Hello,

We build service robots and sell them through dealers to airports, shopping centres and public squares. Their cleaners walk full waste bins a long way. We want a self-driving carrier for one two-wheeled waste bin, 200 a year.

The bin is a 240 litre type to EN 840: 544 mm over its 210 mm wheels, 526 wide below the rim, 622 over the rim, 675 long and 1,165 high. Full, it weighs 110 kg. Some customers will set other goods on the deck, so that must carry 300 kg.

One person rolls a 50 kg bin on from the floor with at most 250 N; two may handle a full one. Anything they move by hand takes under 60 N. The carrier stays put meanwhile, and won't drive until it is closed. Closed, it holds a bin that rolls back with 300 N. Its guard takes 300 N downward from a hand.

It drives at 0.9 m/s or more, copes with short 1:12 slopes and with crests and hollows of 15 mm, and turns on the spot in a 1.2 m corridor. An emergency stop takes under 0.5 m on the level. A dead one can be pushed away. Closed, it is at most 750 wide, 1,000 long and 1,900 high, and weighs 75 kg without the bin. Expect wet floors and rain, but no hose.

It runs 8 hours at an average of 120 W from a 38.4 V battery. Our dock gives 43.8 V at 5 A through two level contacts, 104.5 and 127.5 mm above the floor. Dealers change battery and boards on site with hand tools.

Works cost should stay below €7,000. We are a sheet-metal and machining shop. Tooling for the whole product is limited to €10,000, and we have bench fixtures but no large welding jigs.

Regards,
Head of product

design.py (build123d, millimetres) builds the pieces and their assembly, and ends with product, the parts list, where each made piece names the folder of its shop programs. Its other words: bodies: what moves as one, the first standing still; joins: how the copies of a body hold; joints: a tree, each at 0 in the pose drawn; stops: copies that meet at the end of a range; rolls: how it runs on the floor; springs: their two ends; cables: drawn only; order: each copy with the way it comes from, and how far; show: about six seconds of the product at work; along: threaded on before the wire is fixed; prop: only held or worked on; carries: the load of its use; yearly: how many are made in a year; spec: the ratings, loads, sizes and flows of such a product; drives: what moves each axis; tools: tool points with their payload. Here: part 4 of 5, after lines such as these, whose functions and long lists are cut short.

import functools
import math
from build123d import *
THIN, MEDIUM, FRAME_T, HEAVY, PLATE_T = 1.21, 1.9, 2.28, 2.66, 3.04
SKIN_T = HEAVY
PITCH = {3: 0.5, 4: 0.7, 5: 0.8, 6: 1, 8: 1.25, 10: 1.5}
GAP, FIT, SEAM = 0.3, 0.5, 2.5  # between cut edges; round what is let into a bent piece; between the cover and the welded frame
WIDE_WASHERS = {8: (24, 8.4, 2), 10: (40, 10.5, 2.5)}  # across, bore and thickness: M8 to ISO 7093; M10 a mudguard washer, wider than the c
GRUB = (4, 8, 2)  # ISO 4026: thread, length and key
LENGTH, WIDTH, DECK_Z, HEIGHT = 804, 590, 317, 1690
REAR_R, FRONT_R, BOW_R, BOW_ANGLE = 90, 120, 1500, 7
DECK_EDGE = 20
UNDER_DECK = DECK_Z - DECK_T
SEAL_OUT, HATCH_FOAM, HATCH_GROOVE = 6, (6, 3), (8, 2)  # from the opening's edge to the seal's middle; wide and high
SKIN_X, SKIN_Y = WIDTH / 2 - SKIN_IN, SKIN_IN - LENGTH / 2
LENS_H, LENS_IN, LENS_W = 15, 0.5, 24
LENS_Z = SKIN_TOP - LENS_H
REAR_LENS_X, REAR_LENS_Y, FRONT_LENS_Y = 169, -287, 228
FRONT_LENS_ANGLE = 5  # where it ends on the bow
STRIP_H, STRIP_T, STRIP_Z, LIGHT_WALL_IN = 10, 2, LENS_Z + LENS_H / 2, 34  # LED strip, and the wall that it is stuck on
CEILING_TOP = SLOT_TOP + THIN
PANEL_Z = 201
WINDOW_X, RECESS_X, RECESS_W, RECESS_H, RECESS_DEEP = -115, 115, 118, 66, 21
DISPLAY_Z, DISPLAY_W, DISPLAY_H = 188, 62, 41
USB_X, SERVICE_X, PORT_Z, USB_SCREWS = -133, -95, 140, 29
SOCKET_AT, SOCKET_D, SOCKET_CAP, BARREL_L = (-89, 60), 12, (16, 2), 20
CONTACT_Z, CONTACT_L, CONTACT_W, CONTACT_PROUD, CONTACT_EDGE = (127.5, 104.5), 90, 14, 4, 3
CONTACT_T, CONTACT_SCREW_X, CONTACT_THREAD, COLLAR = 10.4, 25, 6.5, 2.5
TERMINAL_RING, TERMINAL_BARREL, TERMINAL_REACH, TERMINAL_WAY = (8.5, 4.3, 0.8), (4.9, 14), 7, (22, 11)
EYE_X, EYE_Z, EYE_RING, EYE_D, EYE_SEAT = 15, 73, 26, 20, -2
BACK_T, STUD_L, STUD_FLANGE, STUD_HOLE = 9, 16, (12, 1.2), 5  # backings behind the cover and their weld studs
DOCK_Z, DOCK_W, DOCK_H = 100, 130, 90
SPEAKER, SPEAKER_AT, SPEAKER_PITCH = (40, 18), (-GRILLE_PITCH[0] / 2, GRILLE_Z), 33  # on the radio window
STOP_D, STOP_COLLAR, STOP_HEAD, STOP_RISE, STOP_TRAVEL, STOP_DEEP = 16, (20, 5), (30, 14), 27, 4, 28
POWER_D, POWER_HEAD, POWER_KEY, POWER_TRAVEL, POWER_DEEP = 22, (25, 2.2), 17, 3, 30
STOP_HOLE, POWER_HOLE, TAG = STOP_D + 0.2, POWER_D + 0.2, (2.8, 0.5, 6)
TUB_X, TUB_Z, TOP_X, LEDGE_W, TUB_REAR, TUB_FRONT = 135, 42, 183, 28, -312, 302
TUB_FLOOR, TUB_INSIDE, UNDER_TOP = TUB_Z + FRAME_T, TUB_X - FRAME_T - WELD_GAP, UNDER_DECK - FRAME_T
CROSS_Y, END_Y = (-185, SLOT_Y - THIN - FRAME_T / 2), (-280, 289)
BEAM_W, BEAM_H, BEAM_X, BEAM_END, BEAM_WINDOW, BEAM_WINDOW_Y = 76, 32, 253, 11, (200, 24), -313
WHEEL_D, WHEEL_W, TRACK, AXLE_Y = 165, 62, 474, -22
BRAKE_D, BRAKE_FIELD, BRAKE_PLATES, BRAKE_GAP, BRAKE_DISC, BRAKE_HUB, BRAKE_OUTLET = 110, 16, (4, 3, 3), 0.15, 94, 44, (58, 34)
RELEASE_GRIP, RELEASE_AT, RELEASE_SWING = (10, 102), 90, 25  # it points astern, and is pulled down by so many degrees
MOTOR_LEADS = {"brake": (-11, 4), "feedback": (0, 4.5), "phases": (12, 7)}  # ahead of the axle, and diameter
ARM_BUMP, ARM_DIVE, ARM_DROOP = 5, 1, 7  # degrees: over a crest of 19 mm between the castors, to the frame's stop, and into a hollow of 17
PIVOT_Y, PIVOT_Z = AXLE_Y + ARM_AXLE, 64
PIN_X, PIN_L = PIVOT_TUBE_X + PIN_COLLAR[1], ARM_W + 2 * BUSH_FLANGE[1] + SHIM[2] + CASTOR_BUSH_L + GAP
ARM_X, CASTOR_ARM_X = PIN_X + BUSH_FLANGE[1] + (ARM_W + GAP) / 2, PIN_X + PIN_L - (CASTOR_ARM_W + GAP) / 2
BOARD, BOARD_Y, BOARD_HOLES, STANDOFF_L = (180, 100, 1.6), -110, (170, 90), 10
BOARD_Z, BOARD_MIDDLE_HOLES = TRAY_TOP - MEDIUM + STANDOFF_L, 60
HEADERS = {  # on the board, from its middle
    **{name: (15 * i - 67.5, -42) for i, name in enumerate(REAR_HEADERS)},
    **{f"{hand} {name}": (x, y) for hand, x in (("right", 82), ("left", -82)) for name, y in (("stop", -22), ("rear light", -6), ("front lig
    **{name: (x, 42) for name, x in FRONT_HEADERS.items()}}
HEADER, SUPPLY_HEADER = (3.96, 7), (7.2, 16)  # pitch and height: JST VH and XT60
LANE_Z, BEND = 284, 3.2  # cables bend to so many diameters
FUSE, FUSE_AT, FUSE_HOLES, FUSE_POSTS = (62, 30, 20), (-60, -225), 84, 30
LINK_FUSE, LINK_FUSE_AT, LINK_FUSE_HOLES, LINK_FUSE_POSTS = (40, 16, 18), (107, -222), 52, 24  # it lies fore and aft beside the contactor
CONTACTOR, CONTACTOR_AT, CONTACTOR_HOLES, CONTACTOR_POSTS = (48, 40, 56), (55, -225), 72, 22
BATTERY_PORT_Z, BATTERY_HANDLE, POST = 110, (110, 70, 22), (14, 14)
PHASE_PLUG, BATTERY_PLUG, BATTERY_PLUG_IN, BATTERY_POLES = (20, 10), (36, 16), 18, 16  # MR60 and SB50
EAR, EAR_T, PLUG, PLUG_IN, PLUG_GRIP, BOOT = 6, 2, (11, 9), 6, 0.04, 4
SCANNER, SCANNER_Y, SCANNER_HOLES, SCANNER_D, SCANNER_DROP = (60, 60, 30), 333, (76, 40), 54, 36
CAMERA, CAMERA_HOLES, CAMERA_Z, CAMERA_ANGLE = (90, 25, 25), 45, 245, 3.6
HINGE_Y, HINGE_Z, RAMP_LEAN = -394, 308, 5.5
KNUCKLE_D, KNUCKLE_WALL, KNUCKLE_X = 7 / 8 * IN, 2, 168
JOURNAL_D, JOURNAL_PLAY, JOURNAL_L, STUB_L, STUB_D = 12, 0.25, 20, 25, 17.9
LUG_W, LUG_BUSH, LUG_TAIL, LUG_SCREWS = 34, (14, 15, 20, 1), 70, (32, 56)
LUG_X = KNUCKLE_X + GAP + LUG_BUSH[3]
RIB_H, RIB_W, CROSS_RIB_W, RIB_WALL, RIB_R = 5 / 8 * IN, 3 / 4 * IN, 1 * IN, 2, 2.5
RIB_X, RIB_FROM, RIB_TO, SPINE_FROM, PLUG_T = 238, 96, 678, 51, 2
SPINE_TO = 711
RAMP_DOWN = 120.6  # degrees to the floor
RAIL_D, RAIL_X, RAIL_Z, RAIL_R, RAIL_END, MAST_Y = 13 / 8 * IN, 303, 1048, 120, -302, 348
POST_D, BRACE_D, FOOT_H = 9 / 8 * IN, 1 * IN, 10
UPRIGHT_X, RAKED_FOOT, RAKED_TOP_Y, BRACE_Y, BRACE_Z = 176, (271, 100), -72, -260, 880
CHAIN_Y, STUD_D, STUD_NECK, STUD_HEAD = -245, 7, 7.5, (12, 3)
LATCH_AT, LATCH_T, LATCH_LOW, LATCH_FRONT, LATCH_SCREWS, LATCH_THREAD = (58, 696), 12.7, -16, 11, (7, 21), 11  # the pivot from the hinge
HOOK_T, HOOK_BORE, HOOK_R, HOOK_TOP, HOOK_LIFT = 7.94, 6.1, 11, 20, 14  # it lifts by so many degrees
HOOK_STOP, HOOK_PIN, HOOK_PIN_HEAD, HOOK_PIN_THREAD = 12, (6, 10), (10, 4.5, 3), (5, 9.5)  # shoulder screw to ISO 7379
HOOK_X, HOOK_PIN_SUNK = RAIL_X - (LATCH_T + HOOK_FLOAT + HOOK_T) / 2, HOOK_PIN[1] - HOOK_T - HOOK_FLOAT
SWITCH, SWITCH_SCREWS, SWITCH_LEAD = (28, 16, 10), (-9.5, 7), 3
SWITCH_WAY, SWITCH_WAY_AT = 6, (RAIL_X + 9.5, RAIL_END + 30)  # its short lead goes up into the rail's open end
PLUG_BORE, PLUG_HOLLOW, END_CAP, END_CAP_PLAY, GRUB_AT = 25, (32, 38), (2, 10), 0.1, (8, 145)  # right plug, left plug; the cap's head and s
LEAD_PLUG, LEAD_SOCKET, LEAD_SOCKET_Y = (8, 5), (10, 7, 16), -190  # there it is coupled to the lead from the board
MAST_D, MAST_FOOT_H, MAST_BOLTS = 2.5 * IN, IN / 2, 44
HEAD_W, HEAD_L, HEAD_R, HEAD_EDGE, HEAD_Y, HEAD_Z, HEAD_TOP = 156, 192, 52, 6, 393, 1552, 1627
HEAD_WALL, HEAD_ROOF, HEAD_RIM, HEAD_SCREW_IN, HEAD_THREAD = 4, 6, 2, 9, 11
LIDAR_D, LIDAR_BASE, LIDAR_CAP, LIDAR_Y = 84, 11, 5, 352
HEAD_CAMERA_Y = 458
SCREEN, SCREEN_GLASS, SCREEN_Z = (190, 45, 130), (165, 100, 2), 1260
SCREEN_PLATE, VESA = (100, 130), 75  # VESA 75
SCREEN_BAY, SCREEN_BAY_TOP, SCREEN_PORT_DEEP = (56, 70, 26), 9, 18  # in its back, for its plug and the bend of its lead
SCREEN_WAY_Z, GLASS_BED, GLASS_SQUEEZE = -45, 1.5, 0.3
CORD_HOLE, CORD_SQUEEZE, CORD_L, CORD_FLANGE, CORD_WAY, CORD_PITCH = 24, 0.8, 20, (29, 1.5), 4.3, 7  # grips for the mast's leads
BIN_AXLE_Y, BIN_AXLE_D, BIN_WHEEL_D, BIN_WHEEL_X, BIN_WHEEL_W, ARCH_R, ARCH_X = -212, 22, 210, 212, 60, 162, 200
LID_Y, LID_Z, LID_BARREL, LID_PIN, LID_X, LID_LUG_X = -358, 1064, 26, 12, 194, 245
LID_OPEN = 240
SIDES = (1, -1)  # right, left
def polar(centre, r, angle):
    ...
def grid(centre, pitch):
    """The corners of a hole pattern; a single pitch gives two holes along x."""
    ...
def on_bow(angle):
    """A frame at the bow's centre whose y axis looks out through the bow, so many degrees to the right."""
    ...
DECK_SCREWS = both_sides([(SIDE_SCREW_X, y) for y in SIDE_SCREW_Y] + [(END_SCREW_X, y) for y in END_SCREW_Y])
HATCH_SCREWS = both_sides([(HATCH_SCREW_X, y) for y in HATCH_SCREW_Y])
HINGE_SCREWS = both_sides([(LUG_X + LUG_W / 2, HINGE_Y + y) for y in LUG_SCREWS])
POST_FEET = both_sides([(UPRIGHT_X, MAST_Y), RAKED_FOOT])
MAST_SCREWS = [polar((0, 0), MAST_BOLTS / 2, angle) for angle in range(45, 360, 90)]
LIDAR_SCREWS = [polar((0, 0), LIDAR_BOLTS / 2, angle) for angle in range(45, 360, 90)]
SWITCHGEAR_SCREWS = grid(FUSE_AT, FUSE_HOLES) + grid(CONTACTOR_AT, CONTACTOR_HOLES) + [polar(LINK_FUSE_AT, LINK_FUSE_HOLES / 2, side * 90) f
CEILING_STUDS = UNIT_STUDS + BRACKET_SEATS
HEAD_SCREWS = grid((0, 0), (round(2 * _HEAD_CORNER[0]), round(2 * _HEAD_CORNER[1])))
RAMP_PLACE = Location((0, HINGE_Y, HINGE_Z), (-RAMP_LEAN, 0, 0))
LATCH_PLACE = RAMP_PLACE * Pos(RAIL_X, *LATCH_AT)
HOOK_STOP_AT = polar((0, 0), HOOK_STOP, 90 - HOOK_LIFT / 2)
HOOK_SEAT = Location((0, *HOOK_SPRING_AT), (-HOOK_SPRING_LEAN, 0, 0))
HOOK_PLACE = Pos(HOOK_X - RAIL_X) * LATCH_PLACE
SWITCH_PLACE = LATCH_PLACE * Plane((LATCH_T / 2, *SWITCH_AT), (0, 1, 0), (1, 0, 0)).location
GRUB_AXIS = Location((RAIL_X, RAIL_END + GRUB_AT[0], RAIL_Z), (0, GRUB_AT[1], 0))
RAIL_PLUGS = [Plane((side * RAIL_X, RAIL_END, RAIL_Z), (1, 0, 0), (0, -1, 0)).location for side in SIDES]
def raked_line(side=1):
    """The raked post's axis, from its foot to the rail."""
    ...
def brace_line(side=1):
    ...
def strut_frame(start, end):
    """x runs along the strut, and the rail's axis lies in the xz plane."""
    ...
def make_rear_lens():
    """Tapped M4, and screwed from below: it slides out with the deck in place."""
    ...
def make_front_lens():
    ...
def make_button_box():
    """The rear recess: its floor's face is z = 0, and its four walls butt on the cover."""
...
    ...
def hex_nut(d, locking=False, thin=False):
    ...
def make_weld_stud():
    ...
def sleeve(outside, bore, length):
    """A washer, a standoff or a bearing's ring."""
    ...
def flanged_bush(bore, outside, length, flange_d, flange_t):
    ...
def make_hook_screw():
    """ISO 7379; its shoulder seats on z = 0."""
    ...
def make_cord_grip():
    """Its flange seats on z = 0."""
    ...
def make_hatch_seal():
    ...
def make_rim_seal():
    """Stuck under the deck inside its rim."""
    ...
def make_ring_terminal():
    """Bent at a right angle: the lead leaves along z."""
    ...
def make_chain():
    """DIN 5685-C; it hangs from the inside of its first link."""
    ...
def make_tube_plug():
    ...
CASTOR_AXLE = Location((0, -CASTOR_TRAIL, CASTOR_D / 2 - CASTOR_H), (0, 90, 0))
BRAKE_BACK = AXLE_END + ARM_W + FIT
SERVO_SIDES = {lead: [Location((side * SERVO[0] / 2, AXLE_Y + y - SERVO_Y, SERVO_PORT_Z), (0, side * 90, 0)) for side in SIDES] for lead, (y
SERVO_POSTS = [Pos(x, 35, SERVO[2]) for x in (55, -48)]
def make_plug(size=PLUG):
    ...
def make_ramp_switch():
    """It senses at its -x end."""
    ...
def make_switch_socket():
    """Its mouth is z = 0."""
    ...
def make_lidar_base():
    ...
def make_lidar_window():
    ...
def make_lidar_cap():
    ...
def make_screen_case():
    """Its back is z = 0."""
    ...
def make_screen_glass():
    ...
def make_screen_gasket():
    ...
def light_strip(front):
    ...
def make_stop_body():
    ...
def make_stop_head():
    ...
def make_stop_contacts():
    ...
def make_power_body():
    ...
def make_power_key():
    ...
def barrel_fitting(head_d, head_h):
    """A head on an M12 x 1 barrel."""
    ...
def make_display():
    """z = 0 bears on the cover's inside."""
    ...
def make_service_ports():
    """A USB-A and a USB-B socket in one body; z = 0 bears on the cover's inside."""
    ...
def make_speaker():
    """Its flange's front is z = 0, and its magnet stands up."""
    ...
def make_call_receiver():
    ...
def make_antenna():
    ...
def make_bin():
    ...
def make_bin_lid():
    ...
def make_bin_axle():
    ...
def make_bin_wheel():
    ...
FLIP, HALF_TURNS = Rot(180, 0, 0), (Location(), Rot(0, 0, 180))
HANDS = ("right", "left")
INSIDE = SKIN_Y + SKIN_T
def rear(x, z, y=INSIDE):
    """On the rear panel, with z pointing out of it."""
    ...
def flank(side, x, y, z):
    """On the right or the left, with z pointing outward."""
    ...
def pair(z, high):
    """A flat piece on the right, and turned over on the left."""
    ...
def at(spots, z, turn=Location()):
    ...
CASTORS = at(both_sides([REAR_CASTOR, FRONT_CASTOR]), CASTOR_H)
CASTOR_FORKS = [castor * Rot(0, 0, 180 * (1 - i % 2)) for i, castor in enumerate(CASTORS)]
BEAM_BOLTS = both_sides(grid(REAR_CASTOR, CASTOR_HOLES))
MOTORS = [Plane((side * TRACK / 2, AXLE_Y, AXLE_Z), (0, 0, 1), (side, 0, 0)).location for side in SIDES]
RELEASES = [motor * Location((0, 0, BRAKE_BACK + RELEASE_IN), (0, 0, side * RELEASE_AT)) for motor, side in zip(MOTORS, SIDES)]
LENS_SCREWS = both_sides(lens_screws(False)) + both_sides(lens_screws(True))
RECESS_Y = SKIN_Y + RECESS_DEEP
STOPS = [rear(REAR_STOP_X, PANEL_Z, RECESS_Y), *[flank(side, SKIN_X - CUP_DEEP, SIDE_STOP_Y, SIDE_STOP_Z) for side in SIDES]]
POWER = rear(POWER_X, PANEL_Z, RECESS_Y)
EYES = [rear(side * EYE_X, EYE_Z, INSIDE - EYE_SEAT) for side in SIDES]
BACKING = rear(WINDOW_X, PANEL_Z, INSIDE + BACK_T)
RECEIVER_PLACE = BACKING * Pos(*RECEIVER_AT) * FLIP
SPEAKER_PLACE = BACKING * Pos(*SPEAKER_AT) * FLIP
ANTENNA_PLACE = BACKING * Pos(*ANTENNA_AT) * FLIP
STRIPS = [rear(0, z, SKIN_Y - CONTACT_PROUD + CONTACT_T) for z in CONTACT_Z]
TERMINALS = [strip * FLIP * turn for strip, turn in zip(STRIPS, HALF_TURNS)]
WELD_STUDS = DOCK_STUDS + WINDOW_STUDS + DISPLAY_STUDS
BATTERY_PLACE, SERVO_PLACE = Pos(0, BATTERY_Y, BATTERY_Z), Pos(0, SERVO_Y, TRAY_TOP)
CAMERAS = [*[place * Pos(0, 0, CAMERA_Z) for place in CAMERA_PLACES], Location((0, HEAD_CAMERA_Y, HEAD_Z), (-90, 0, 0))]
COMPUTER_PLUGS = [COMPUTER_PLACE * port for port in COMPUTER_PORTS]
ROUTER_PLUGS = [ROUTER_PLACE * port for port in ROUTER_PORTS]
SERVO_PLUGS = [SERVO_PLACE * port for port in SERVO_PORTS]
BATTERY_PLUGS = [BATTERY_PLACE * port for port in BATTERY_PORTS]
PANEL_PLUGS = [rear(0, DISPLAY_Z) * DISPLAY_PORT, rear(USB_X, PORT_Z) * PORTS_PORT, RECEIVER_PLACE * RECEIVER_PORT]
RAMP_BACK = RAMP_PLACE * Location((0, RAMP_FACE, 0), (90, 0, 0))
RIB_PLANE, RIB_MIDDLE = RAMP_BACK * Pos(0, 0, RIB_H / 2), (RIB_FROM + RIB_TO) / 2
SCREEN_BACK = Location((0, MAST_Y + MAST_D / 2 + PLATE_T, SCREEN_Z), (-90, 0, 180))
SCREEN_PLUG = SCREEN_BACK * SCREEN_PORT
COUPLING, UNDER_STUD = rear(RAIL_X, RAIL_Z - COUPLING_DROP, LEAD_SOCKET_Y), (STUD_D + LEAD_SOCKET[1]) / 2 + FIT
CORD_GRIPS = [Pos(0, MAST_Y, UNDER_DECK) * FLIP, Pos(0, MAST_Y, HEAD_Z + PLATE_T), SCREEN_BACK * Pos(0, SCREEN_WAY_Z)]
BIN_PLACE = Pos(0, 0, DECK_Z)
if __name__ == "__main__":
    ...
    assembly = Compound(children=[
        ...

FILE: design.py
        *[place * make_rear_lens() for place in pair(LENS_Z, LENS_H)],  # Rear lens
        *[place * make_front_lens() for place in pair(LENS_Z, LENS_H)],  # Front lens
        *[place * light_strip(False) for place in pair(STRIP_Z - STRIP_H / 2, STRIP_H)],  # Rear light
        *[place * light_strip(True) for place in pair(STRIP_Z - STRIP_H / 2, STRIP_H)],  # Front light
        *[place * button_screw(4, 12) for place in at(LENS_SCREWS, LENS_Z - MEDIUM, FLIP)],  # Lens screw
        rear(RECESS_X, PANEL_Z, RECESS_Y) * make_button_box(),  # Button box-1
        *[place * make_button_cup() for place in STOPS[1:]],  # Button cup
        *[place * make_stop_body() for place in STOPS],  # Stop body
        *[place * make_stop_head() for place in STOPS],  # Stop head
        *[place * Pos(0, 0, -MEDIUM) * FLIP * sleeve(STOP_COLLAR[0], STOP_D, 4) for place in STOPS],  # Stop nut
        *[place * make_stop_contacts() for place in STOPS],  # Stop contacts
        POWER * make_power_body(),  # Power button-1
        POWER * make_power_key(),  # Power key-1
        POWER * Pos(0, 0, -MEDIUM) * FLIP * hex_nut(POWER_D),  # Power nut-1
        *[rear(x, z) * FLIP * make_weld_stud() for x, z in WELD_STUDS],  # Weld stud
        *[rear(x, z, INSIDE + BACK_T) * FLIP * hex_nut(4, locking=True) for x, z in WELD_STUDS],  # Panel nut
        rear(0, DOCK_Z) * make_dock_block(),  # Dock block-1
        *[place * make_charging_strip() for place in STRIPS],  # Charging strip
        *[rear(side * CONTACT_SCREW_X, z, INSIDE + BACK_T) * FLIP * button_screw(4, 10) for z in CONTACT_Z for side in SIDES],  # Strip screw
        *[place * make_ring_terminal() for place in TERMINALS],  # Ring terminal
        *[place * Pos(0, 0, TERMINAL_RING[2]) * button_screw(4, 6) for place in TERMINALS],  # Terminal screw
        *[place * barrel_fitting(EYE_D, SKIN_T - EYE_SEAT) for place in EYES],  # Dock eye
        rear(*SOCKET_AT, SKIN_Y) * barrel_fitting(*SOCKET_CAP),  # Charge socket-1
        *[place * FLIP * hex_nut(SOCKET_D, thin=True) for place in [*[rear(side * EYE_X, EYE_Z, INSIDE + BACK_T) for side in SIDES], rear(*SOCKET_AT)]],  # Barrel nut
        rear(0, DISPLAY_Z) * make_display(),  # Display-1
        rear(USB_X, PORT_Z) * make_service_ports(),  # Service ports-1
        *[rear(x, z, SKIN_Y) * button_screw(3, 8) for x, z in grid((USB_X, PORT_Z), USB_SCREWS)],  # Port screw
        rear(WINDOW_X, PANEL_Z) * make_radio_window(),  # Radio window-1
        SPEAKER_PLACE * make_speaker(),  # Speaker-1
        RECEIVER_PLACE * make_call_receiver(),  # Call receiver-1
        ANTENNA_PLACE * make_antenna(),  # Antenna-1
        *[BACKING * Pos(x, y, -EAR_T) * FLIP * make_tapping_screw() for x, y in window_screws()],  # Window screw
        *[place * make_plug() for place in PANEL_PLUGS],  # Panel plug
        Pos(0, 0, UNDER_DECK) * make_deck_plate(),  # Deck plate-1
        Pos(0, 0, DECK_Z - DECK_EDGE) * make_deck_rim(),  # Deck rim-1
        Location() * make_drip_lip(),  # Drip lip-1
        Pos(0, 0, UNDER_DECK) * make_rim_seal(),  # Rim seal-1
        *[place * make_flange_screw() for place in at(DECK_SCREWS, DECK_Z)],  # Deck screw
        Pos(0, 0, UNDER_DECK) * make_hatch(),  # Hatch-1
        Pos(0, 0, UNDER_DECK + HATCH_GROOVE[1]) * make_hatch_seal(),  # Hatch seal-1
        *[place * make_flange_screw() for place in at(HATCH_SCREWS, DECK_Z)],  # Hatch screw
        *[Pos(side * (LUG_X + LUG_W / 2), HINGE_Y, HINGE_Z) * make_hinge_lug() for side in SIDES],  # Hinge lug
        *[flank(side, LUG_X, HINGE_Y, HINGE_Z) * FLIP * flanged_bush(JOURNAL_D, *LUG_BUSH) for side in SIDES],  # Hinge bush
        *[place * button_screw(6, 16) for place in at(HINGE_SCREWS, DECK_Z)],  # Lug screw
        RAMP_BACK * make_ramp_plate(),  # Ramp plate-1
        RAMP_PLACE * make_knuckle(),  # Knuckle-1
        *[flank(side, KNUCKLE_X, HINGE_Y, HINGE_Z) * make_hinge_stub() for side in SIDES],  # Hinge stub
        RIB_PLANE * Location((0, (SPINE_FROM + SPINE_TO) / 2, 0), (0, 0, 90)) * make_spine_rib(),  # Spine rib-1
        *[RIB_PLANE * Location((side * (RIB_X - RIB_W / 2), RIB_MIDDLE, 0), (0, 0, -90 * side)) * make_side_rib() for side in SIDES],  # Side rib
        *[RIB_PLANE * Location((side * (CROSS_RIB_W + RIBS["end"][1]) / 2, y, 0), (turn, 90 - 90 * side, 0)) * make_end_rib() for side in SIDES for y, turn in ((RIB_TO - RIB_W / 2, 0), (RIB_FROM + RIB_W / 2, 180))],  # End rib
        *[RIB_PLANE * Pos(side * (CROSS_RIB_W + RIBS["middle"][1]) / 2, RIB_MIDDLE) * make_middle_rib() for side in SIDES],  # Middle rib
        *[RIB_PLANE * Location((0, y, 0), (turn, 0, 0)) * make_tube_plug() for y, turn in ((SPINE_TO - PLUG_T, -90), (SPINE_FROM + PLUG_T, 90))],  # Tube plug
        Pos(0, MAST_Y, DECK_Z + MAST_FOOT_H) * make_mast(),  # Mast-1
        Pos(0, MAST_Y, DECK_Z) * make_mast_foot(),  # Mast foot-1
        *[Pos(x, MAST_Y + y, UNDER_DECK) * FLIP * button_screw(6, 16) for x, y in MAST_SCREWS],  # Mast screw
        *[place * make_cord_grip() for place in CORD_GRIPS],  # Cord grip
        *[Pos(0, MAST_Y) * place * make_rail_half() for place in pair(RAIL_Z, 0)],  # Rail half
        RAIL_PLUGS[0] * make_latch_plug(),  # Latch plug-1
        RAIL_PLUGS[0] * make_rail_cap(),  # Rail cap-1
        GRUB_AXIS * Pos(0, 0, (PLUG_BORE - END_CAP_PLAY) / 2 + GRUB[1]) * make_grub_screw(),  # Grub screw-1
        RAIL_PLUGS[1] * make_rail_plug(),  # Rail plug-1
        *[Location((side * UPRIGHT_X, MAST_Y, DECK_Z + FOOT_H), (0, -90, 0)) * make_upright_post() for side in SIDES],  # Upright post
        strut_frame(*raked_line()).location * make_right_raked_post(),  # Right raked post-1
        strut_frame(*raked_line(-1)).location * make_left_raked_post(),  # Left raked post-1
        *[strut_frame(*brace_line(side)).location * make_brace() for side in SIDES],  # Brace
        *[place * make_post_foot() for place in at(POST_FEET, DECK_Z)],  # Post foot
        *[place * sleeve(*WIDE_WASHERS[8]) for place in at(POST_FEET, UNDER_DECK, FLIP)],  # Post washer
        *[place * cap_screw(8, 16) for place in at(POST_FEET, UNDER_DECK - WIDE_WASHERS[8][2], FLIP)],  # Post screw
        *[flank(side, RAIL_X + RAIL_D / 2 + STUD_NECK, CHAIN_Y, RAIL_Z) * FLIP * make_chain_stud() for side in SIDES],  # Chain stud
        *[Pos(side * (RAIL_X + (RAIL_D + STUD_NECK) / 2), CHAIN_Y, RAIL_Z + STUD_D / 2) * make_chain() for side in SIDES],  # Chain
        LATCH_PLACE * make_latch_block(),  # Latch block-1
        *[place * cap_screw(5, 55) for place in latch_seats()],  # Latch screw
        HOOK_PLACE * make_latch_hook(),  # Latch hook-1
        LATCH_PLACE * flank(-1, LATCH_T / 2 - HOOK_PIN_SUNK, 0, 0) * make_hook_screw(),  # Hook screw-1
        LATCH_PLACE * flank(-1, LATCH_T / 2, *HOOK_STOP_AT) * cap_screw(4, 8),  # Hook stop-1

        HOOK_PLACE * HOOK_SEAT * make_latch_spring(),  # Latch spring-1
        SWITCH_PLACE * make_ramp_switch(),  # Ramp switch-1
        *[SWITCH_PLACE * Pos(x, 0, SWITCH[2]) * button_screw(3, 16) for x in SWITCH_SCREWS],  # Switch screw
        COUPLING * make_switch_socket(),  # Switch socket-1
        COUPLING * make_plug(LEAD_PLUG),  # Switch plug-1
        SCREEN_BACK * Pos(0, 0, -PLATE_T) * make_screen_plate(),  # Screen plate-1
        SCREEN_BACK * make_screen_case(),  # Screen-1
        SCREEN_BACK * Pos(0, 0, SCREEN[1]) * make_screen_glass(),  # Screen glass-1
        SCREEN_BACK * Pos(0, 0, SCREEN[1]) * make_screen_gasket(),  # Screen gasket-1
        SCREEN_PLUG * make_plug(),  # Screen plug-1
        *[SCREEN_BACK * place * button_screw(4, 10) for place in at(grid((0, 0), (VESA, VESA)), -PLATE_T, FLIP)],  # Screen screw
        Pos(0, HEAD_Y, HEAD_Z) * make_head_floor(),  # Head floor-1
        Pos(0, HEAD_Y, HEAD_Z) * make_head_shell(),  # Head shell-1
        *[Pos(0, HEAD_Y) * place * button_screw(4, 12) for place in at(HEAD_SCREWS, HEAD_Z, FLIP)],  # Head screw
        Pos(0, LIDAR_Y, HEAD_TOP) * make_lidar_base(),  # Lidar base-1
        Pos(0, LIDAR_Y, HEAD_TOP + LIDAR_BASE) * make_lidar_window(),  # Lidar window-1
        Pos(0, LIDAR_Y, HEIGHT) * make_lidar_cap(),  # Lidar cap-1
        *[Pos(0, LIDAR_Y) * place * button_screw(4, 12) for place in at(LIDAR_SCREWS, HEAD_TOP - HEAD_ROOF, FLIP)],  # Lidar screw
        BIN_PLACE * make_bin(),  # Bin-1
        BIN_PLACE * make_bin_lid(),  # Bin lid-1
        BIN_PLACE * Pos(0, BIN_AXLE_Y, BIN_WHEEL_D / 2) * make_bin_axle(),  # Bin axle-1
        *[BIN_PLACE * flank(side, BIN_WHEEL_X, BIN_AXLE_Y, BIN_WHEEL_D / 2) * make_bin_wheel() for side in SIDES],  # Bin wheel
    ])


# ---------------------------------------------------------------- Wiring


def cable(d, finish, *corners, first="base"):
    """A cable from corner to corner, rounded at each; it starts on the body named first."""
    points = [Vector(corner) for corner in corners]
    ways = [(b - a).normalized() for a, b in zip(points, points[1:])]
    through = [(points[0], ways[0])]
    for corner, a, b in zip(points[1:], ways, ways[1:]):
        reach = BEND * d * math.tan(math.radians(a.get_angle(b)) / 2)
        through += [(corner - a * reach, a), (corner + b * reach, b)]
    through.append((points[-1], ways[-1]))
    return {"d": d, "finish": f"{finish} rubber", "through": [["base" if i else first, [round(v, 2) for v in p], [round(v, 3) for v in way]] for i, (p, way) in enumerate(through)]}


def tip(place, out=PLUG_IN + BOOT):
    """Where the lead leaves a plug or a post."""
    return (place * Pos(0, 0, out)).position


def moved(point, **to):
    point = Vector(point)
    return Vector(to.get("x", point.X), to.get("y", point.Y), to.get("z", point.Z))


def header(name, pin=0):
    (x, y), (pitch, high) = HEADERS[name], SUPPLY_HEADER if name == "supply" else HEADER
    return Vector(x + pin * pitch / 2, BOARD_Y + y, BOARD_Z + BOARD[2] + high)


def overhead(start, end, z=LANE_Z):
    """Up from one plug, along under the deck and down into another."""
    return [start, moved(start, z=z), moved(end, z=z), end]


def forward(start, duct_y, end, z=LANE_Z):
    """From behind the rear panel up to a lane, and forward through the members' windows."""
    return [start, moved(start, y=duct_y), moved(end, y=duct_y, z=z), moved(end, z=z), end]


def down_the_mast(way, top, end, z=LANE_Z):
    """Through one of the cord grips' ways, and back under the deck."""
    return [(way * CORD_PITCH, MAST_Y, top), (way * CORD_PITCH, MAST_Y, z), moved(end, z=z), end]


def into_the_rail():
    """From the ramp's switch up into the rail's end, and under the chain's stud to its plug."""
    start, turn = (tip(SWITCH_PLACE * Pos(SWITCH[0] / 2 + out, 0), SWITCH[2] / 2) for out in (0, 4 * SWITCH_LEAD))
    return [start, turn, (*SWITCH_WAY_AT, RAIL_Z + 4), (RAIL_X, CHAIN_Y, RAIL_Z - UNDER_STUD), tip(COUPLING, 25), tip(COUPLING)]


def through_the_rail(end):
    """From the switch's socket round the rail and down the mast."""
    short = RAIL_R * (1 - math.tan(math.pi / 8))
    return [tip(COUPLING, -LEAD_SOCKET[2]), tip(COUPLING, -2 * LEAD_SOCKET[2]), (RAIL_X, MAST_Y - short, RAIL_Z), (RAIL_X - short, MAST_Y, RAIL_Z),
            (MAST_D / 2, MAST_Y, RAIL_Z), (0, MAST_Y - CORD_PITCH, RAIL_Z), (0, MAST_Y - CORD_PITCH, LANE_Z), moved(end, z=LANE_Z), end]


def wiring():
    plus, minus = (tip(BATTERY_PLUGS[0] * Pos(x, 0), BATTERY_PLUG_IN) for x, _ in grid((0, 0), BATTERY_POLES))
    fuse_in, fuse_out = (Vector(x, y, TUB_FLOOR + FUSE[2] + POST[1]) for x, y in grid(FUSE_AT, FUSE_POSTS))
    main_in, main_out = (Vector(x, y, TUB_FLOOR + CONTACTOR[2] + POST[1]) for x, y in grid(CONTACTOR_AT, CONTACTOR_POSTS))
    link_out, link_in = (Vector(*polar(LINK_FUSE_AT, LINK_FUSE_POSTS / 2, side * 90), TUB_FLOOR + LINK_FUSE[2] + POST[1]) for side in SIDES)
    drive_plus, drive_minus = (tip(SERVO_PLACE * post, POST[1]) for post in SERVO_POSTS)
    usb, audio, serial, twelve, left_camera, link, screen, head_camera, right_camera = map(tip, COMPUTER_PLUGS)
    slot_lidar, router_supply, top_lidar, router_link, aerial = map(tip, ROUTER_PLUGS)
    display, ports, receiver = map(tip, PANEL_PLUGS)
    low, mains, high, tap = 130, LANE_Z - 10, LANE_Z + 10, Vector(0, -3, 0)
    cables = [
        cable(5, "red", plus, moved(plus, y=fuse_in.Y), fuse_in),
        cable(5, "red", *overhead(fuse_out, main_in, low)),
        cable(5, "red", *overhead(main_out, drive_plus, mains)),
        cable(5, "black", *forward(minus, minus.Y - 22, drive_minus, mains)),
        cable(5, "red", *forward(fuse_out - (0, 3, 3), fuse_out.Y - 25, header("supply", 1), mains)),
        cable(5, "black", *overhead(drive_minus + tap, header("supply", -1), mains - 6)),
        cable(5, "red", main_out + (3, 0, -3), moved(link_in, z=main_out.Z - 3), link_in),
        cable(2.5, "red", *overhead(link_out, header("link"), mains - 6)),
        cable(4, "violet", *forward(tip(BATTERY_PLUGS[1]), CROSS_Y[0] - 16, header("battery"))),
        cable(4, "yellow", *overhead(header("enable"), tip(SERVO_PLUGS[-1]), mains - 12)),
        cable(SWITCH_LEAD, "yellow", *into_the_rail()),
        cable(SWITCH_LEAD, "yellow", *through_the_rail(header("ramp"))),
        cable(4, "grey", *forward((CONTACTOR_AT[0], CONTACTOR_AT[1] - CONTACTOR[1] / 2, TUB_FLOOR + 20), CONTACTOR_AT[1] - CONTACTOR[1] / 2 - 14, header("coil"))),
        cable(4, "violet", *overhead(header("can"), tip(SERVO_PLUGS[-2]), mains - 12)),
        cable(4, "grey", *overhead(header("serial"), serial)),
        cable(4, "black", *overhead(header("computer"), twelve)),
        cable(4, "black", *overhead(header("router"), router_supply)),
        cable(5, "blue", *overhead(router_link, link, LANE_Z - 15)),
        cable(5, "blue", *overhead(Vector(-15, SCANNER_Y - 10, CEILING_TOP + SCANNER[2]), slot_lidar, LANE_Z - 14)),
        cable(5, "blue", (0, LIDAR_Y, HEAD_TOP), (0, LIDAR_Y, HEAD_TOP - 15), *down_the_mast(-1, HEAD_Z + 20, top_lidar, LANE_Z - 4)),
        cable(5, "black", tip(SCREEN_PLUG), tip(CORD_GRIPS[2], SCREEN_PORT_DEEP), *down_the_mast(0, SCREEN_Z + SCREEN_WAY_Z, screen)),
        cable(4.5, "black", CAMERAS[2].position, (0, HEAD_CAMERA_Y, HEAD_Z + 35), *down_the_mast(1, HEAD_Z + 35, head_camera)),
        cable(4.5, "yellow", *forward(tip(STOPS[0], -STOP_DEEP), TUB_REAR - 14, header("rear stop"))),
        cable(4, "grey", *forward(tip(POWER, -POWER_DEEP - TAG[2]), TUB_REAR - 8, header("power"))),
        cable(4, "grey", *forward(display, INSIDE + 40, header("display"))),
        cable(4, "grey", *forward(receiver, INSIDE + 46, header("receiver"))),
        cable(5, "black", *forward(tip(rear(*SOCKET_AT, SKIN_Y), -BARREL_L), BEAM_WINDOW_Y, header("socket"))),
        cable(4.5, "black", *forward(ports, INSIDE + 56, usb, high)),
        cable(4, "grey", *forward(tip(SPEAKER_PLACE, SPEAKER[1]), INSIDE + 42, audio, high)),
        cable(2.5, "black", *forward(tip(ANTENNA_PLACE, 4), INSIDE + 34, aerial, high)),
    ]
    for i, (side, hand) in enumerate(zip(SIDES, HANDS)):
        for lead, (y, d) in MOTOR_LEADS.items():  # bowed over the tyre, for the rocker's swing
            outlet, plug = moved((MOTORS[i] * Pos(BRAKE_OUTLET[0], 0, BRAKE_BACK + BRAKE_FIELD / 2)).position, y=AXLE_Y + y), tip(SERVO_PLACE * SERVO_SIDES[lead][i])
            cables.append(cable(d, "black", outlet, outlet + (0, 0, 30), moved(plug, x=side * (TRACK - WHEEL_W / 2) / 2), plug, first=f"{hand} arm"))
        stop, camera = tip(STOPS[i + 1], -STOP_DEEP), (right_camera, left_camera)[i]
        stop_header, rear_header, front_header = (header(f"{hand} {name}") for name in ("stop", "rear light", "front light"))
        strip_in = LIGHT_WALL_IN - STRIP_T / 2
        rear_light = Vector(side * (REAR_LENS_X + FIT), strip_in - LENGTH / 2, STRIP_Z)
        front_light = (on_bow(side * FRONT_LENS_ANGLE) * Pos(side * FIT, BOW_R - strip_in, STRIP_Z)).position
        behind = (CAMERAS[i] * Pos(0, -45)).position
        cables += [
            cable(4.5, "yellow", stop, *overhead(moved(stop, x=stop_header.X), stop_header, LANE_Z - 10)),
            cable(4, "grey", rear_light, moved(rear_light, x=rear_header.X), moved(rear_header, z=STRIP_Z), rear_header),
            cable(4, "grey", front_light, moved(front_light, x=side * 100), moved(front_header, z=STRIP_Z), front_header),
            cable(4.5, "black", CAMERAS[i].position, *overhead(behind, camera, LANE_Z + 7)),
            cable(4, "grey", *forward(tip(EYES[i], -BARREL_L), BEAM_WINDOW_Y, header(f"{hand} eye"))),
            cable(2.5, ("red", "black")[i], *forward(tip(TERMINALS[i] * Pos(TERMINAL_REACH, 0), TERMINAL_BARREL[1]), INSIDE + 28, header("strips", side))),
        ]
    return cables


# ---------------------------------------------------------------- Product


def made(material, finish, *names):
    return {name: {"folder": name.lower().replace(" ", "_"), "material": material, "finish": finish} for name in names}


def standard(size, *names, finish="zinc steel"):
    return {name: {"bought": size, "finish": finish} for name in names}


def unit(sold_as, material, finish, grams, *threads):
    return {"bought": sold_as, "material": material, "finish": finish, "grams": grams, **({"threads": list(threads)} if threads else {})}


def thread(male, d, start, end, pitch=None):
    return {"male": male, "d": d, "pitch": pitch or PITCH[d], "from": list(start), "to": list(end)}


def copies(name, last, first=1):
    return [f"{name}-{i}" for i in range(first, last + 1)]


def joined(kind, host, *guests):
    return [[guest, host, kind] for guest in guests]


def put(names, way=(0, 0, 1), travel=40):
    return {"put": [names] if isinstance(names, str) else names, "from": list(way), "travel": travel}


def put_along(names, *moves):
    return {"put": [names] if isinstance(names, str) else names, "path": [list(move) for move in moves]}


def put_sides(name, travel=40, out=1):
    """The right copy from the right and the left copy from the left."""
    return [put(f"{name}-{i + 1}", (out * side, 0, 0), travel) for i, side in enumerate(SIDES)]


def group(name, *steps):
    return {"group": name, "steps": list(steps)}


def hinge(name, on, moves, point, axis=(1, 0, 0), **more):
    return {"name": name, "type": "hinge", "on": on, "moves": moves, "at": list(point), "axis": list(axis), **more}


def press_in(name, place, travel, **more):
    return {"name": name, "type": "slide", "on": "base", "moves": name, "at": list(place.position), "axis": list(-place.z_axis.direction), "range": [0, travel], **more}


UP, DOWN, AHEAD, ASTERN = (0, 0, 1), (0, 0, -1), (0, 1, 0), (0, -1, 0)
WHITE, BLACK, CHARCOAL, BIN_GREY, CYAN = "#eeeeee paint", "#262626 paint", "#3c3c3c paint", "#383838 plastic", "#7edcf6 plastic"
MOTOR = "6.5 inch brushless servo hub motor 36 V 200 W, 15 N m rated, 36 N m peak, with 1024-line encoder, Hall sensors, thermistor and spring-applied brake 20 N m, 24 V 10 W, with a latching hand release and its switch"
CASTOR = "swivel castor, top plate 95 x 70, 75 x 30 polyurethane, 150 kg"
STOP = "red mushroom emergency stop for a 16 mm hole, latching, twist release, 2 NC 5 A"
POWER_BUTTON = "latching power switch for a 22 mm hole, 48 V 5 A, with 12 V light ring"
LIDAR = "16-line lidar, 150 m, 12 V 9 W, Ethernet"
TOUCH_SCREEN = "7 inch touch screen in its case, VESA 75, 12 V 5 W"
BIN = "two-wheeled waste bin, 240 litres, with lid"
MOTOR_FIXED = ("Motor axle", "Motor stator", "Motor winding", "Motor encoder", "Cover bearing inner ring", "Rim bearing inner ring", "Brake body", "Brake armature")
MOTOR_TURNING = ("Motor rim", "Motor cover", "Motor magnets", "Motor seal", "Cover bearing outer ring", "Rim bearing outer ring", "Tyre", "Brake disc")
CASTOR_NAMES = [f"{hand} {end} castor" for hand in HANDS for end in ("rear", "front")]
STOP_NAMES = ("rear stop", "right stop", "left stop")
WALLS = ("Right wall-1", "Left wall-1")
BULKHEADS = ("Rear bulkhead-1", "Main bulkhead-1", "Tail bulkhead-1", "End bulkhead-1")
OUTRIGGERS = [*copies("Right outrigger", 2), *copies("Left outrigger", 2)]
RIB_COPIES = ["Spine rib-1", *copies("Side rib", 2), *copies("End rib", 4), *copies("Middle rib", 2)]
POSTS = ["Upright post-1", "Right raked post-1", "Upright post-2", "Left raked post-1"]
END_PLUGS = ("Latch plug-1", "Rail plug-1")
RAMP_UP, RAMP_OUT = (tuple(RAMP_BACK.y_axis.direction), tuple(RAMP_BACK.z_axis.direction))


def motor_parts(n, names):
    return [f"{name}-{n}" for name in names]


def castor_parts(n):
    return [f"Castor {part}-{n}" for part in ("plate", "fork", "wheel")]


def pad_bolts(n):
    """The screws into a castor arm's nose, the screws through its pad, and their nuts."""
    first = len(BEAM_BOLTS) + 2 * n - 1
    return copies("Nose screw", 2 * n, 2 * n - 1), copies("Castor screw", first + 1, first), copies("Castor nut", first + 1, first)


def drive_unit_steps(n, side):
    nose_screws, pad_screws, pad_nuts = pad_bolts(n)
    return [
        group(f"rocker {n}", put(f"Swing arm-{n}"), put(f"Arm bush-{2 * n - 1}", (1, 0, 0)), put(f"Arm bush-{2 * n}", (-1, 0, 0)),
              put(f"Spring washer-{n}"), put(f"Spring-{n}"), put(f"Guide rod-{n}", UP, 120), put(f"Bump sleeve-{n}", UP, 70), put(f"Droop washer-{n}", DOWN), put(f"Rod screw-{n + 2}", DOWN)),
        group(f"castor {n}", put(f"Castor arm-{n}"), put(f"Castor bush-{n}", (-side, 0, 0)), put(f"Keeper pin-{n}", (side, 0, 0), 50),
              put(f"Castor pad-{n}", DOWN), put(castor_parts(2 * n), DOWN), put(nose_screws + pad_screws, DOWN, 30), put(pad_nuts, UP, 20)),
        put_along(f"@rocker {n}", (side * (PIN_L + 1), 0, 0), (0, 0, -170)), put(f"Rod screw-{n}"), put(f"Arm shim-{n}", (side, 0, 0)), put(f"@castor {n}", (side, 0, 0), 80),
        put(f"Pivot washer-{n}", (side, 0, 0)), put(f"Pivot screw-{n}", (side, 0, 0)),
        put(motor_parts(n, (*MOTOR_FIXED, *MOTOR_TURNING, "Release lever")), DOWN, 120), put(f"Axle cap-{n}", DOWN), put(copies("Axle screw", 4 * n, 4 * n - 3), DOWN)]


def button_steps(n, place):
    out = place.z_axis.direction
    return [put([f"Stop body-{n}", f"Stop head-{n}"], out), put(f"Stop nut-{n}", -out), put(f"Stop contacts-{n}", -out)]


product = {
    "name": "Garbage bin delivery robot",
    "yearly": 200,
    "pieces": {
        **made("structural steel S355", WHITE, "Tub floor", "Right wall", "Left wall", "Tail bulkhead", "Rear bulkhead", "Main bulkhead", "End bulkhead", "Top plate", "Right outrigger", "Left outrigger",
               "Corner rib", "Castor beam", "Front beam", "Pivot tube", "Pivot pin", "Spring seat"),
        **made("steel DC01", WHITE, "Slot wall", "Slot ceiling"),
        **made("aluminium 5052-H32", WHITE, "Apron", "Cover", "Cover stay", "Rear shelf", "Front shelf", "Rear light wall", "Front light wall", "Button box", "Button cup"),
        **made("aluminium 5052-H32", BLACK, "Deck rim", "Drip lip"),
        **made("aluminium 6061-T6", BLACK, "Deck plate", "Hatch", "Hinge lug", "Latch block"),
        **made("aluminium 6061-T6", CHARCOAL, "Ramp plate", "Spine rib", "Side rib", "End rib", "Middle rib", "Knuckle", "Hinge stub"),
        **made("stainless steel 304", CHARCOAL, "Latch hook"),
        **made("stainless steel 304", "stainless steel", "Rail half", "Rail plug", "Latch plug", "Rail cap", "Latch spring", "Chain stud", "Upright post", "Right raked post", "Left raked post",
               "Brace", "Post foot", "Mast", "Mast foot", "Screen plate", "Head floor"),
        **made("aluminium 6061-T6", "aluminium", "Swing arm", "Castor arm", "Head shell"),
        **made("aluminium 5052-H32", "aluminium", "Electronics tray", "Camera bracket"),
        **made("structural steel S355", "zinc steel", "Axle cap", "Castor pad"),
        **made("steel C45", "zinc steel", "Guide rod"),
        **made("spring steel", BLACK, "Spring"),
        **made("rubber", "black rubber", "Bump sleeve", "Castor buffer"),
        **made("foam", "black rubber", "Battery pad"),
        **made("acrylic", CYAN, "Rear lens", "Front lens"),
        **made("acrylic", "clear", "Camera pane"),
        **made("PETG", "#8c8c8c plastic", "Dock block"),
        **made("PETG", "#e6e6df plastic", "Radio window"),
        **made("brass C360", "nickel", "Charging strip"),
        **made("FR4", "green", "Control board"),
        # Every screw that doesn't go into a lock nut or a plastic has a nylon locking patch; the sizes' names can't say so
        **standard("CLINCH M6", "Deck nut", "Hatch nut", "Apron nut", "Cover nut", "Stay nut"), **standard("CLINCH M5", "Tray nut"), **standard("CLINCH M4", "Switchgear nut"),
        **standard("STUD M4x12", "Ceiling stud", "Tray stud"), **standard("STANDOFF M3x10", "Standoff"),
        **standard("ISO4762 M10x20", "Pivot screw"), **standard("ISO4762 M8x25", "Nose screw"), **standard("ISO4762 M8x20", "Castor screw"), **standard("ISO4762 M8x16", "Rod screw", "Post screw"),
        **standard("ISO4762 M6x30", "Axle screw"), **standard("ISO4762 M5x55", "Latch screw", finish="stainless steel"),
        **standard("ISO4762 M4x8", "Switchgear screw"), **standard("ISO4762 M4x8", "Hook stop", finish="stainless steel"),
        **standard("ISO7380 M6x16", "Lug screw", finish="blackened steel"),
        **standard("ISO7380 M6x16", "Mast screw"), **standard("ISO7380 M5x8", "Tray screw"), **standard("ISO7380 M4x12", "Head screw", "Lidar screw", "Lens screw"),
        **standard("ISO7380 M4x10", "Screen screw", "Strip screw"), **standard("ISO7380 M4x6", "Terminal screw"), **standard("ISO7380 M3x16", "Switch screw", finish="blackened steel"),
        **standard("ISO7380 M3x8", "Board screw", "Port screw"), **standard("ISO7380 M3x6", "Camera screw"), **standard("TAPPING 2.9x9.5", "Window screw"),
        **standard("ISO7040 M8", "Castor nut"), **standard("ISO10511 M4", "Drive nut", "Ceiling nut", "Panel nut"), **standard("ISO4035 M12x1", "Barrel nut"),
        **standard("ISO7089 M16", "Spring washer"), **standard("ISO4026 M4x8", "Grub screw", finish="stainless steel"), **standard("ISO2338 6x45", "Keeper pin", finish="stainless steel"),
        **{name: unit("flanged button head screw ISO 7380-2 M6 x 12, 10.9", "alloy steel", finish, 4.5, thread(True, 6, (0, 0, 0), (0, 0, -12)))
           for name, finish in (("Deck screw", "blackened steel"), ("Hatch screw", "blackened steel"), ("Cover screw", "zinc steel"), ("Apron screw", "zinc steel"))},
        "Weld stud": unit("capacitor-discharge weld stud M4 x 16 with a 12 mm flange, AlMg3", "aluminium 5052-H32", "aluminium", 0.9, thread(True, 4, (0, 0, 2), (0, 0, STUD_L))),
        **{name: unit("large or penny washer ISO7093 M8, 24 x 2, zinc steel", "mild steel", "zinc steel", 6.2) for name in ("Droop washer", "Post washer")},
        "Pivot washer": unit("mudguard or penny washer M10, 10.5 x 40 x 2.5, zinc steel", "mild steel", "zinc steel", 23),
        "Hook screw": unit("shoulder screw ISO 7379 6 x 10, M5, stainless", "stainless steel 304", "stainless steel", 5.9, thread(True, HOOK_PIN_THREAD[0], (0, 0, -2.4), (0, 0, -HOOK_PIN_THREAD[1]))),
        "Arm bush": unit("flanged sintered bush 25 x 32 x 20, flange 39 x 3.5", "sintered bronze SINT-A50, oil-soaked", "bronze, brass-coloured", 50.4),
        "Castor bush": unit("flanged sintered bush 25 x 32 x 32, flange 39 x 3.5", "sintered bronze SINT-A50, oil-soaked", "bronze, brass-coloured", 75),
        "Arm shim": unit("shim ring 25 x 35 x 1, steel, DIN 988", "steel strip, cold rolled", "steel", 3.7),
        "Hinge bush": unit("flanged plain bush 12 x 14 x 15, flange 20, plastic", "filled pa6 with solid lubricant", "dark grey plastic", 1.1),
        "Grommet": unit("split push-in rubber grommet with a tapered lip, hole 40, for 2.3 mm sheet, three ways 3 to 7, unused ways skinned over", "rubber", "black rubber", 6),
        "Edge trim": unit("grommet strip for 2.3 mm sheet, 485 long", "rubber EPDM", "black rubber", 7),
        "Cord grip": unit("split rubber cord grip grommet for a 24 mm hole, five ways 3 to 5, unused ways skinned over", "rubber EPDM", "black rubber", 10),
        "Hatch seal": unit("self-adhesive closed-cell EPDM foam tape 6 x 3, 1480 long", "foam", "black rubber", 4),
        "Rim seal": unit("self-adhesive hollow EPDM bulb seal 12 x 21, 2140 long", "rubber EPDM", "black rubber", 110),
        "Pane tape": unit("double-sided acrylic foam tape 6 x 2.3, 250 long", "foam", "grey rubber", 2),
        "Battery band": unit("self-adhesive closed-cell EPDM foam tape 3 x 12, 840 long", "foam", "black rubber", 4),
        "Ring terminal": unit("crimp ring terminal M4, right-angled, 1.5-2.5 mm2", "copper, tinned", "tin", 1),
        "Tube plug": unit("ribbed end plug for 25.4 x 15.9 tube", "polyethylene", BIN_GREY, 2),
        "Chain": unit("link chain DIN5685-C 4 x 32, 7 links, 100 kg, stainless", "stainless steel 304", "stainless steel", 59),
        "Ramp switch": unit("flat inductive proximity switch 28 x 16 x 10, flush, 10 to 30 V, PNP, senses aluminium like steel at 5 mm, 4 assured, IP67", "pbt", "black plastic", 12),
        "Switch plug": unit("sealed three-pole in-line plug, keyed, for crimp contacts", "pbt", "grey plastic", 1),
        "Switch socket": unit("sealed three-pole in-line socket, keyed, for crimp contacts", "pbt", "grey plastic", 1),
        "Castor plate": unit(CASTOR, "zinc steel", "zinc steel", 235),
        "Castor fork": unit(CASTOR, "zinc steel", "zinc steel", 280),
        "Castor wheel": unit(CASTOR, "polyurethane", "dark grey rubber", 150),
        "Motor axle": unit(MOTOR, "steel", "steel", 425),
        "Motor stator": unit(MOTOR, "electrical steel", "dark grey steel", 1640),
        "Motor winding": unit(MOTOR, "copper", "copper", 830),
        "Motor encoder": unit(MOTOR, "FR4", "green plastic", 10),
        "Cover bearing inner ring": unit(MOTOR, "bearing steel", "steel", 28),
        "Cover bearing outer ring": unit(MOTOR, "bearing steel", "steel", 52),
        "Rim bearing inner ring": unit(MOTOR, "bearing steel", "steel", 10),
        "Rim bearing outer ring": unit(MOTOR, "bearing steel", "steel", 20),
        "Motor seal": unit(MOTOR, "rubber NBR", "black rubber", 4),
        "Motor magnets": unit(MOTOR, "steel and neodymium magnets", "nickel", 700),
        "Motor rim": unit(MOTOR, "aluminium", "black paint", 500),
        "Motor cover": unit(MOTOR, "aluminium", "aluminium", 220),
        "Tyre": unit(MOTOR, "rubber", "black rubber", 400),
        "Brake body": unit(MOTOR, "steel and copper", "zinc steel", 1095),
        "Release lever": unit(MOTOR, "steel", "zinc steel", 135),
        "Brake armature": unit(MOTOR, "steel", "steel", 245),
        "Brake disc": unit(MOTOR, "friction lining", "dark grey plastic", 35),
        "Battery": unit("lithium iron phosphate battery 38.4 V 25 Ah, with protection board, thermistor, own fuse, charge gauge on CAN, touch-safe socket and handle", "cells in a steel case", "#27508c paint", 9000),
        "Battery plug": unit("touch-safe two-pole battery plug 50 A, on 6 mm2 leads", "polycarbonate", "grey plastic", 35),
        "Phase plug": unit("keyed three-pole motor plug 30 A, on 2.5 mm2 cores", "pa6", "yellow plastic", 7),
        "Fuse holder": unit("bolt-down fuse 58 V 50 A in its holder, with terminal caps", "pa6", "black plastic", 70),
        "Link fuse": unit("blade fuse 58 V 1 A in a bolt-down holder with two studs and terminal caps", "pa6", "black plastic", 25),
        "Contactor": unit("DC contactor 48 V 100 A, coil 12 V 4 W, with terminal caps", "pa6", "dark grey plastic", 250),
        "Wheel controller": unit("two-channel brushless controller 24 to 48 V, 15 A rated and 30 A peak a channel, CAN, enable input with a set stopping ramp, two brake outputs 24 V 1 A, two switch inputs", "aluminium", "black paint", 430),
        "Computer": unit("fanless navigation computer 12 V 15 W", "aluminium", "dark grey paint", 750),
        "Router": unit("Wi-Fi router and switch 12 V 3 W, which passes 12 V on to the lidars", "aluminium", "#3c6e96 paint", 120),
        "Slot lidar": unit("single-line lidar 270 degrees, 12 V 3 W, Ethernet", "polycarbonate", "black plastic", 170),
        "Depth camera": unit("depth camera 90 x 25 x 25, USB 5 V 2 W", "aluminium", "dark grey paint", 75, *[thread(False, 3, (x, 0, 0), (x, 5, 0)) for x, _ in grid((0, 0), CAMERA_HOLES)]),
        "Lidar base": unit(LIDAR, "aluminium", "#1e1e1e paint", 200, *[thread(False, 4, (x, y, 0), (x, y, 7)) for x, y in LIDAR_SCREWS]),
        "Lidar window": unit(LIDAR, "polycarbonate", "#1b6f9f plastic", 330),
        "Lidar cap": unit(LIDAR, "aluminium", "#303030 paint", 60),
        "Screen": unit(TOUCH_SCREEN, "ABS", "#c8c8c8 plastic", 560, *[thread(False, 4, (x, y, 0), (x, y, 8)) for x, y in grid((0, 0), (VESA, VESA))]),
        "Screen glass": unit(TOUCH_SCREEN, "glass", "black plastic", 85),
        "Screen gasket": unit(TOUCH_SCREEN, "silicone", "black rubber", 8),
        "Rear light": unit("LED strip 12 V 2 W, cyan, self-adhesive", "silicone", CYAN, 5),
        "Front light": unit("LED strip 12 V 2 W, cyan, self-adhesive", "silicone", CYAN, 6),
        "Stop body": unit(STOP, "pa6", "#8e1a20 plastic", 5, thread(True, STOP_D, (0, 0, -9.5), (0, 0, -0.5), 1)),
        "Stop head": unit(STOP, "pa6", "#a01c26 plastic", 6),
        "Stop nut": unit(STOP, "pa6", "grey plastic", 1.5, thread(False, STOP_D, (0, 0, 0), (0, 0, 4), 1)),
        "Stop contacts": unit(STOP, "pa6", "grey plastic", 5),
        "Power button": unit(POWER_BUTTON, "stainless steel 304", "stainless steel", 29, thread(True, POWER_D, (0, 0, 0), (0, 0, -16), 1)),
        "Power key": unit(POWER_BUTTON, "stainless steel 304", "stainless steel", 5),
        "Power nut": unit(POWER_BUTTON, "nickel brass", "nickel", 5, thread(False, POWER_D, (0, 0, 0), (0, 0, 3), 1)),
        "Dock eye": unit("infrared docking receiver M12 x 1, 5 V", "polycarbonate", "black plastic", 8, thread(True, SOCKET_D, (0, 0, 0), (0, 0, -BARREL_L), 1)),
        "Charge socket": unit("charging socket M12 x 1, 48 V 7 A, with dust cap", "pa6", "#e2e2e2 plastic", 12, thread(True, SOCKET_D, (0, 0, 0), (0, 0, -BARREL_L), 1)),
        "Display": unit("2.8 inch status display 5 V 0.5 W, serial", "ABS", "#242424 plastic", 45),
        "Service ports": unit("panel module with USB-A and USB-B sockets", "ABS", "black plastic", 25, *[thread(False, 3, (x, 0, 0), (x, 0, -6)) for x, _ in grid((0, 0), USB_SCREWS)]),
        "Speaker": unit("waterproof loudspeaker 40 x 40 x 18, 8 ohm, 3 W", "steel", "black paint", 44),
        "Call receiver": unit("433 MHz call-button receiver 5 V, serial", "ABS", "grey plastic", 15),
        "Antenna": unit("self-adhesive Wi-Fi antenna 45 x 12, on its coaxial lead", "FR4", "black plastic", 3),
        **{name: unit("keyed latching plug, moulded on its lead", "pa6", "grey plastic", 3) for name in ("Drive plug", "Data plug", "Panel plug", "Gauge plug", "Screen plug")},
        "Bin": {**unit(BIN, "HDPE", BIN_GREY, 8800), "prop": True},
        "Bin lid": {**unit(BIN, "HDPE", BIN_GREY, 1500), "prop": True},
        "Bin axle": {**unit(BIN, "zinc steel", "blackened steel", 700), "prop": True},
        "Bin wheel": {**unit(BIN, "rubber", "#303030 plastic", 1000), "prop": True},
    },
    "bodies": {
        "base": ["Tub floor-1"],
        **{f"{hand} arm": [f"Swing arm-{n}", f"Spring washer-{n}", f"Axle cap-{n}", *copies("Arm bush", 2 * n, 2 * n - 1), *copies("Axle screw", 4 * n, 4 * n - 3), *motor_parts(n, MOTOR_FIXED)]
           for n, hand in enumerate(HANDS, 1)},
        **{f"{hand} castor arm": [f"Castor arm-{n}", f"Castor bush-{n}", f"Keeper pin-{n}", f"Castor pad-{n}", f"Castor plate-{2 * n}", *sum(pad_bolts(n), [])] for n, hand in enumerate(HANDS, 1)},
        **{f"{hand} release": [f"Release lever-{n}"] for n, hand in enumerate(HANDS, 1)},
        **{f"{hand} wheel": motor_parts(n, MOTOR_TURNING) for n, hand in enumerate(HANDS, 1)},
        **{f"{name} {part}": [f"Castor {part}-{n}"] for n, name in enumerate(CASTOR_NAMES, 1) for part in ("fork", "wheel")},
        "ramp": ["Ramp plate-1", "Knuckle-1", *copies("Hinge stub", 2), *RIB_COPIES, *copies("Tube plug", 2)],
        "catch": ["Latch hook-1"],
        **{name: [f"Stop head-{n}"] for n, name in enumerate(STOP_NAMES, 1)},
        "power": ["Power key-1"],
        "lid": ["Bin lid-1"],
    },
    "joins": [
        # MIG welds on the frame, the deck and the ramp; TIG on the cover and the stainless rail; the studs by discharge
        *[join for n, wall in enumerate(WALLS, 1) for join in joined(
            "weld", wall, "Tub floor-1", "Top plate-1", "Pivot tube-1", "Castor beam-1", "Front beam-1", "Slot ceiling-1", f"Spring seat-{n}", *OUTRIGGERS[2 * n - 2:2 * n], *copies("Corner rib", 2 * n, 2 * n - 1), *BULKHEADS)],
        *joined("weld", "Tub floor-1", *BULKHEADS[1:3]), *joined("weld", "Top plate-1", *BULKHEADS[2:], *OUTRIGGERS, *copies("Corner rib", 4)),
        *joined("weld", "Pivot tube-1", *copies("Pivot pin", 2)),
        *joined("weld", "Slot wall-1", "Slot ceiling-1", "Main bulkhead-1"),
        *joined("weld", "Cover-1", *copies("Rear shelf", 2), *copies("Front shelf", 2), "Button box-1", *copies("Button cup", 2), "Cover stay-1"),
        *joined("weld", "Cover-1", *copies("Weld stud", len(WELD_STUDS))),
        *joined("weld", "Deck plate-1", "Deck rim-1", "Drip lip-1"),
        *[[f"{end} light wall-{n}", f"{end} shelf-{n}", "weld"] for end in ("Rear", "Front") for n in (1, 2)],
        *joined("weld", "Ramp plate-1", "Knuckle-1", *RIB_COPIES),
        *joined("weld", "Knuckle-1", *copies("Hinge stub", 2)),
        *joined("weld", "Mast-1", "Mast foot-1", *copies("Rail half", 2), "Screen plate-1", "Head floor-1"),
        *[join for n in (1, 2) for join in joined("weld", f"Rail half-{n}", END_PLUGS[n - 1], f"Brace-{n}", f"Chain stud-{n}", *POSTS[2 * n - 2:2 * n])],
        *[[f"Brace-{n}", POSTS[2 * n - 1], "weld"] for n in (1, 2)],
        *[[f"Post foot-{n}", post, "weld"] for n, post in enumerate(POSTS, 1)],
        *joined("press", "Tub floor-1", *copies("Switchgear nut", len(SWITCHGEAR_SCREWS)), *copies("Tray nut", 4)),
        *[join for n, wall in enumerate(WALLS, 1) for join in joined("press", wall, *copies("Apron nut", 2 * n, 2 * n - 1)) + joined("snap", wall, *copies("Grommet", 2 * n, 2 * n - 1))],
        *joined("press", "Top plate-1", *copies("Deck nut", 10), *copies("Hatch nut", 6)), *joined("press", "Cover stay-1", *copies("Stay nut", 2)),
        *[[f"Cover nut-{n}", outrigger, "press"] for n, outrigger in enumerate(OUTRIGGERS, 1)],
        *[[f"Edge trim-{n}", bulkhead, "snap"] for n, bulkhead in enumerate(BULKHEADS, 1)],
        *joined("press", "Slot ceiling-1", *copies("Ceiling stud", len(CEILING_STUDS))),
        *joined("press", "Electronics tray-1", *copies("Standoff", 6), *copies("Tray stud", 4)),
        *[[f"Cord grip-{n}", host, "press"] for n, host in enumerate(("Mast foot-1", "Head floor-1", "Screen plate-1"), 1)],
        *joined("press", "Spine rib-1", *copies("Tube plug", 2)),

        *joined("press", "Wheel controller-1", *copies("Drive plug", 6), *copies("Phase plug", 2)), *joined("press", "Battery-1", "Battery plug-1", "Gauge plug-1"),
        *joined("press", "Computer-1", *copies("Data plug", 9)),
        *joined("press", "Router-1", *copies("Data plug", 14, 10)),
        *[[f"Panel plug-{n}", host, "press"] for n, host in enumerate(("Display-1", "Service ports-1", "Call receiver-1"), 1)],
        ["Screen plug-1", "Screen-1", "press"], ["Switch plug-1", "Switch socket-1", "press"], ["Switch socket-1", "Rail half-1", "rests"],
        *[[f"Arm bush-{n}", f"Swing arm-{(n + 1) // 2}", "press"] for n in range(1, 5)],
        *[[f"{guest}-{n}", f"{host}-{n}", kind] for n in (1, 2) for guest, host, kind in (
            ("Hinge bush", "Hinge lug", "press"), ("Bump sleeve", "Guide rod", "press"), ("Castor bush", "Castor arm", "press"), ("Keeper pin", "Castor arm", "press"),
            ("Rear light", "Rear light wall", "glue"), ("Front light", "Front light wall", "glue"), ("Camera pane", "Pane tape", "glue"), ("Chain", "Chain stud", "linked"))],
        ["Battery pad-1", "Tub floor-1", "glue"], *joined("glue", "Electronics tray-1", "Battery pad-2", "Battery band-1"),
        *joined("glue", "Front beam-1", *copies("Castor buffer", 2)),
        *joined("glue", "Cover-1", *copies("Pane tape", 2)), ["Rim seal-1", "Deck plate-1", "glue"], ["Hatch seal-1", "Hatch-1", "glue"], ["Antenna-1", "Radio window-1", "glue"],
        *joined("rests", "Deck plate-1", *copies("Bin wheel", 2)),  # the bin's front foot rests on the hatch too
    ],
    "joints": [
        # A castor arm takes its swing arm along; the swing arm's own angle is how far its nose has left the pad
        *[hinge(f"{hand} castor arm", "base", f"{hand} castor arm", (side * CASTOR_ARM_X, PIVOT_Y, PIVOT_Z), range=[-ARM_BUMP, ARM_DIVE]) for side, hand in zip(SIDES, HANDS)],
        *[hinge(f"{hand} arm", f"{hand} castor arm", f"{hand} arm", (side * ARM_X, PIVOT_Y, PIVOT_Z), range=[0, ARM_DROOP]) for side, hand in zip(SIDES, HANDS)],
        *[hinge(f"{hand} release", f"{hand} arm", f"{hand} release", place.position, range=[0, RELEASE_SWING], holds_by=[f"Release lever-{n}", f"Brake body-{n}"])
          for n, (place, hand) in enumerate(zip(RELEASES, HANDS), 1)],
        *[hinge(f"{hand} wheel", f"{hand} arm", f"{hand} wheel", motor.position) for motor, hand in zip(MOTORS, HANDS)],
        *[hinge(f"{name} swivel", on, f"{name} fork", place.position, UP) for name, place, on in zip(CASTOR_NAMES, CASTORS, ("base", "right castor arm", "base", "left castor arm"))],
        *[hinge(f"{name} wheel", f"{name} fork", f"{name} wheel", (place * CASTOR_AXLE).position) for name, place in zip(CASTOR_NAMES, CASTOR_FORKS)],
        hinge("catch", "base", "catch", HOOK_PLACE.position, (-1, 0, 0), range=[0, HOOK_LIFT]),
        hinge("ramp", "base", "ramp", (0, HINGE_Y, HINGE_Z), range=[0, RAMP_DOWN], after={"catch": HOOK_LIFT}, holds_by=["Latch hook-1", "Ramp plate-1"]),
        *[press_in(name, place, STOP_TRAVEL) for name, place in zip(STOP_NAMES, STOPS)],
        press_in("power", POWER, POWER_TRAVEL),
        hinge("lid", "base", "lid", (0, LID_Y, DECK_Z + LID_Z), range=[0, LID_OPEN], holds_by="hand"),
    ],
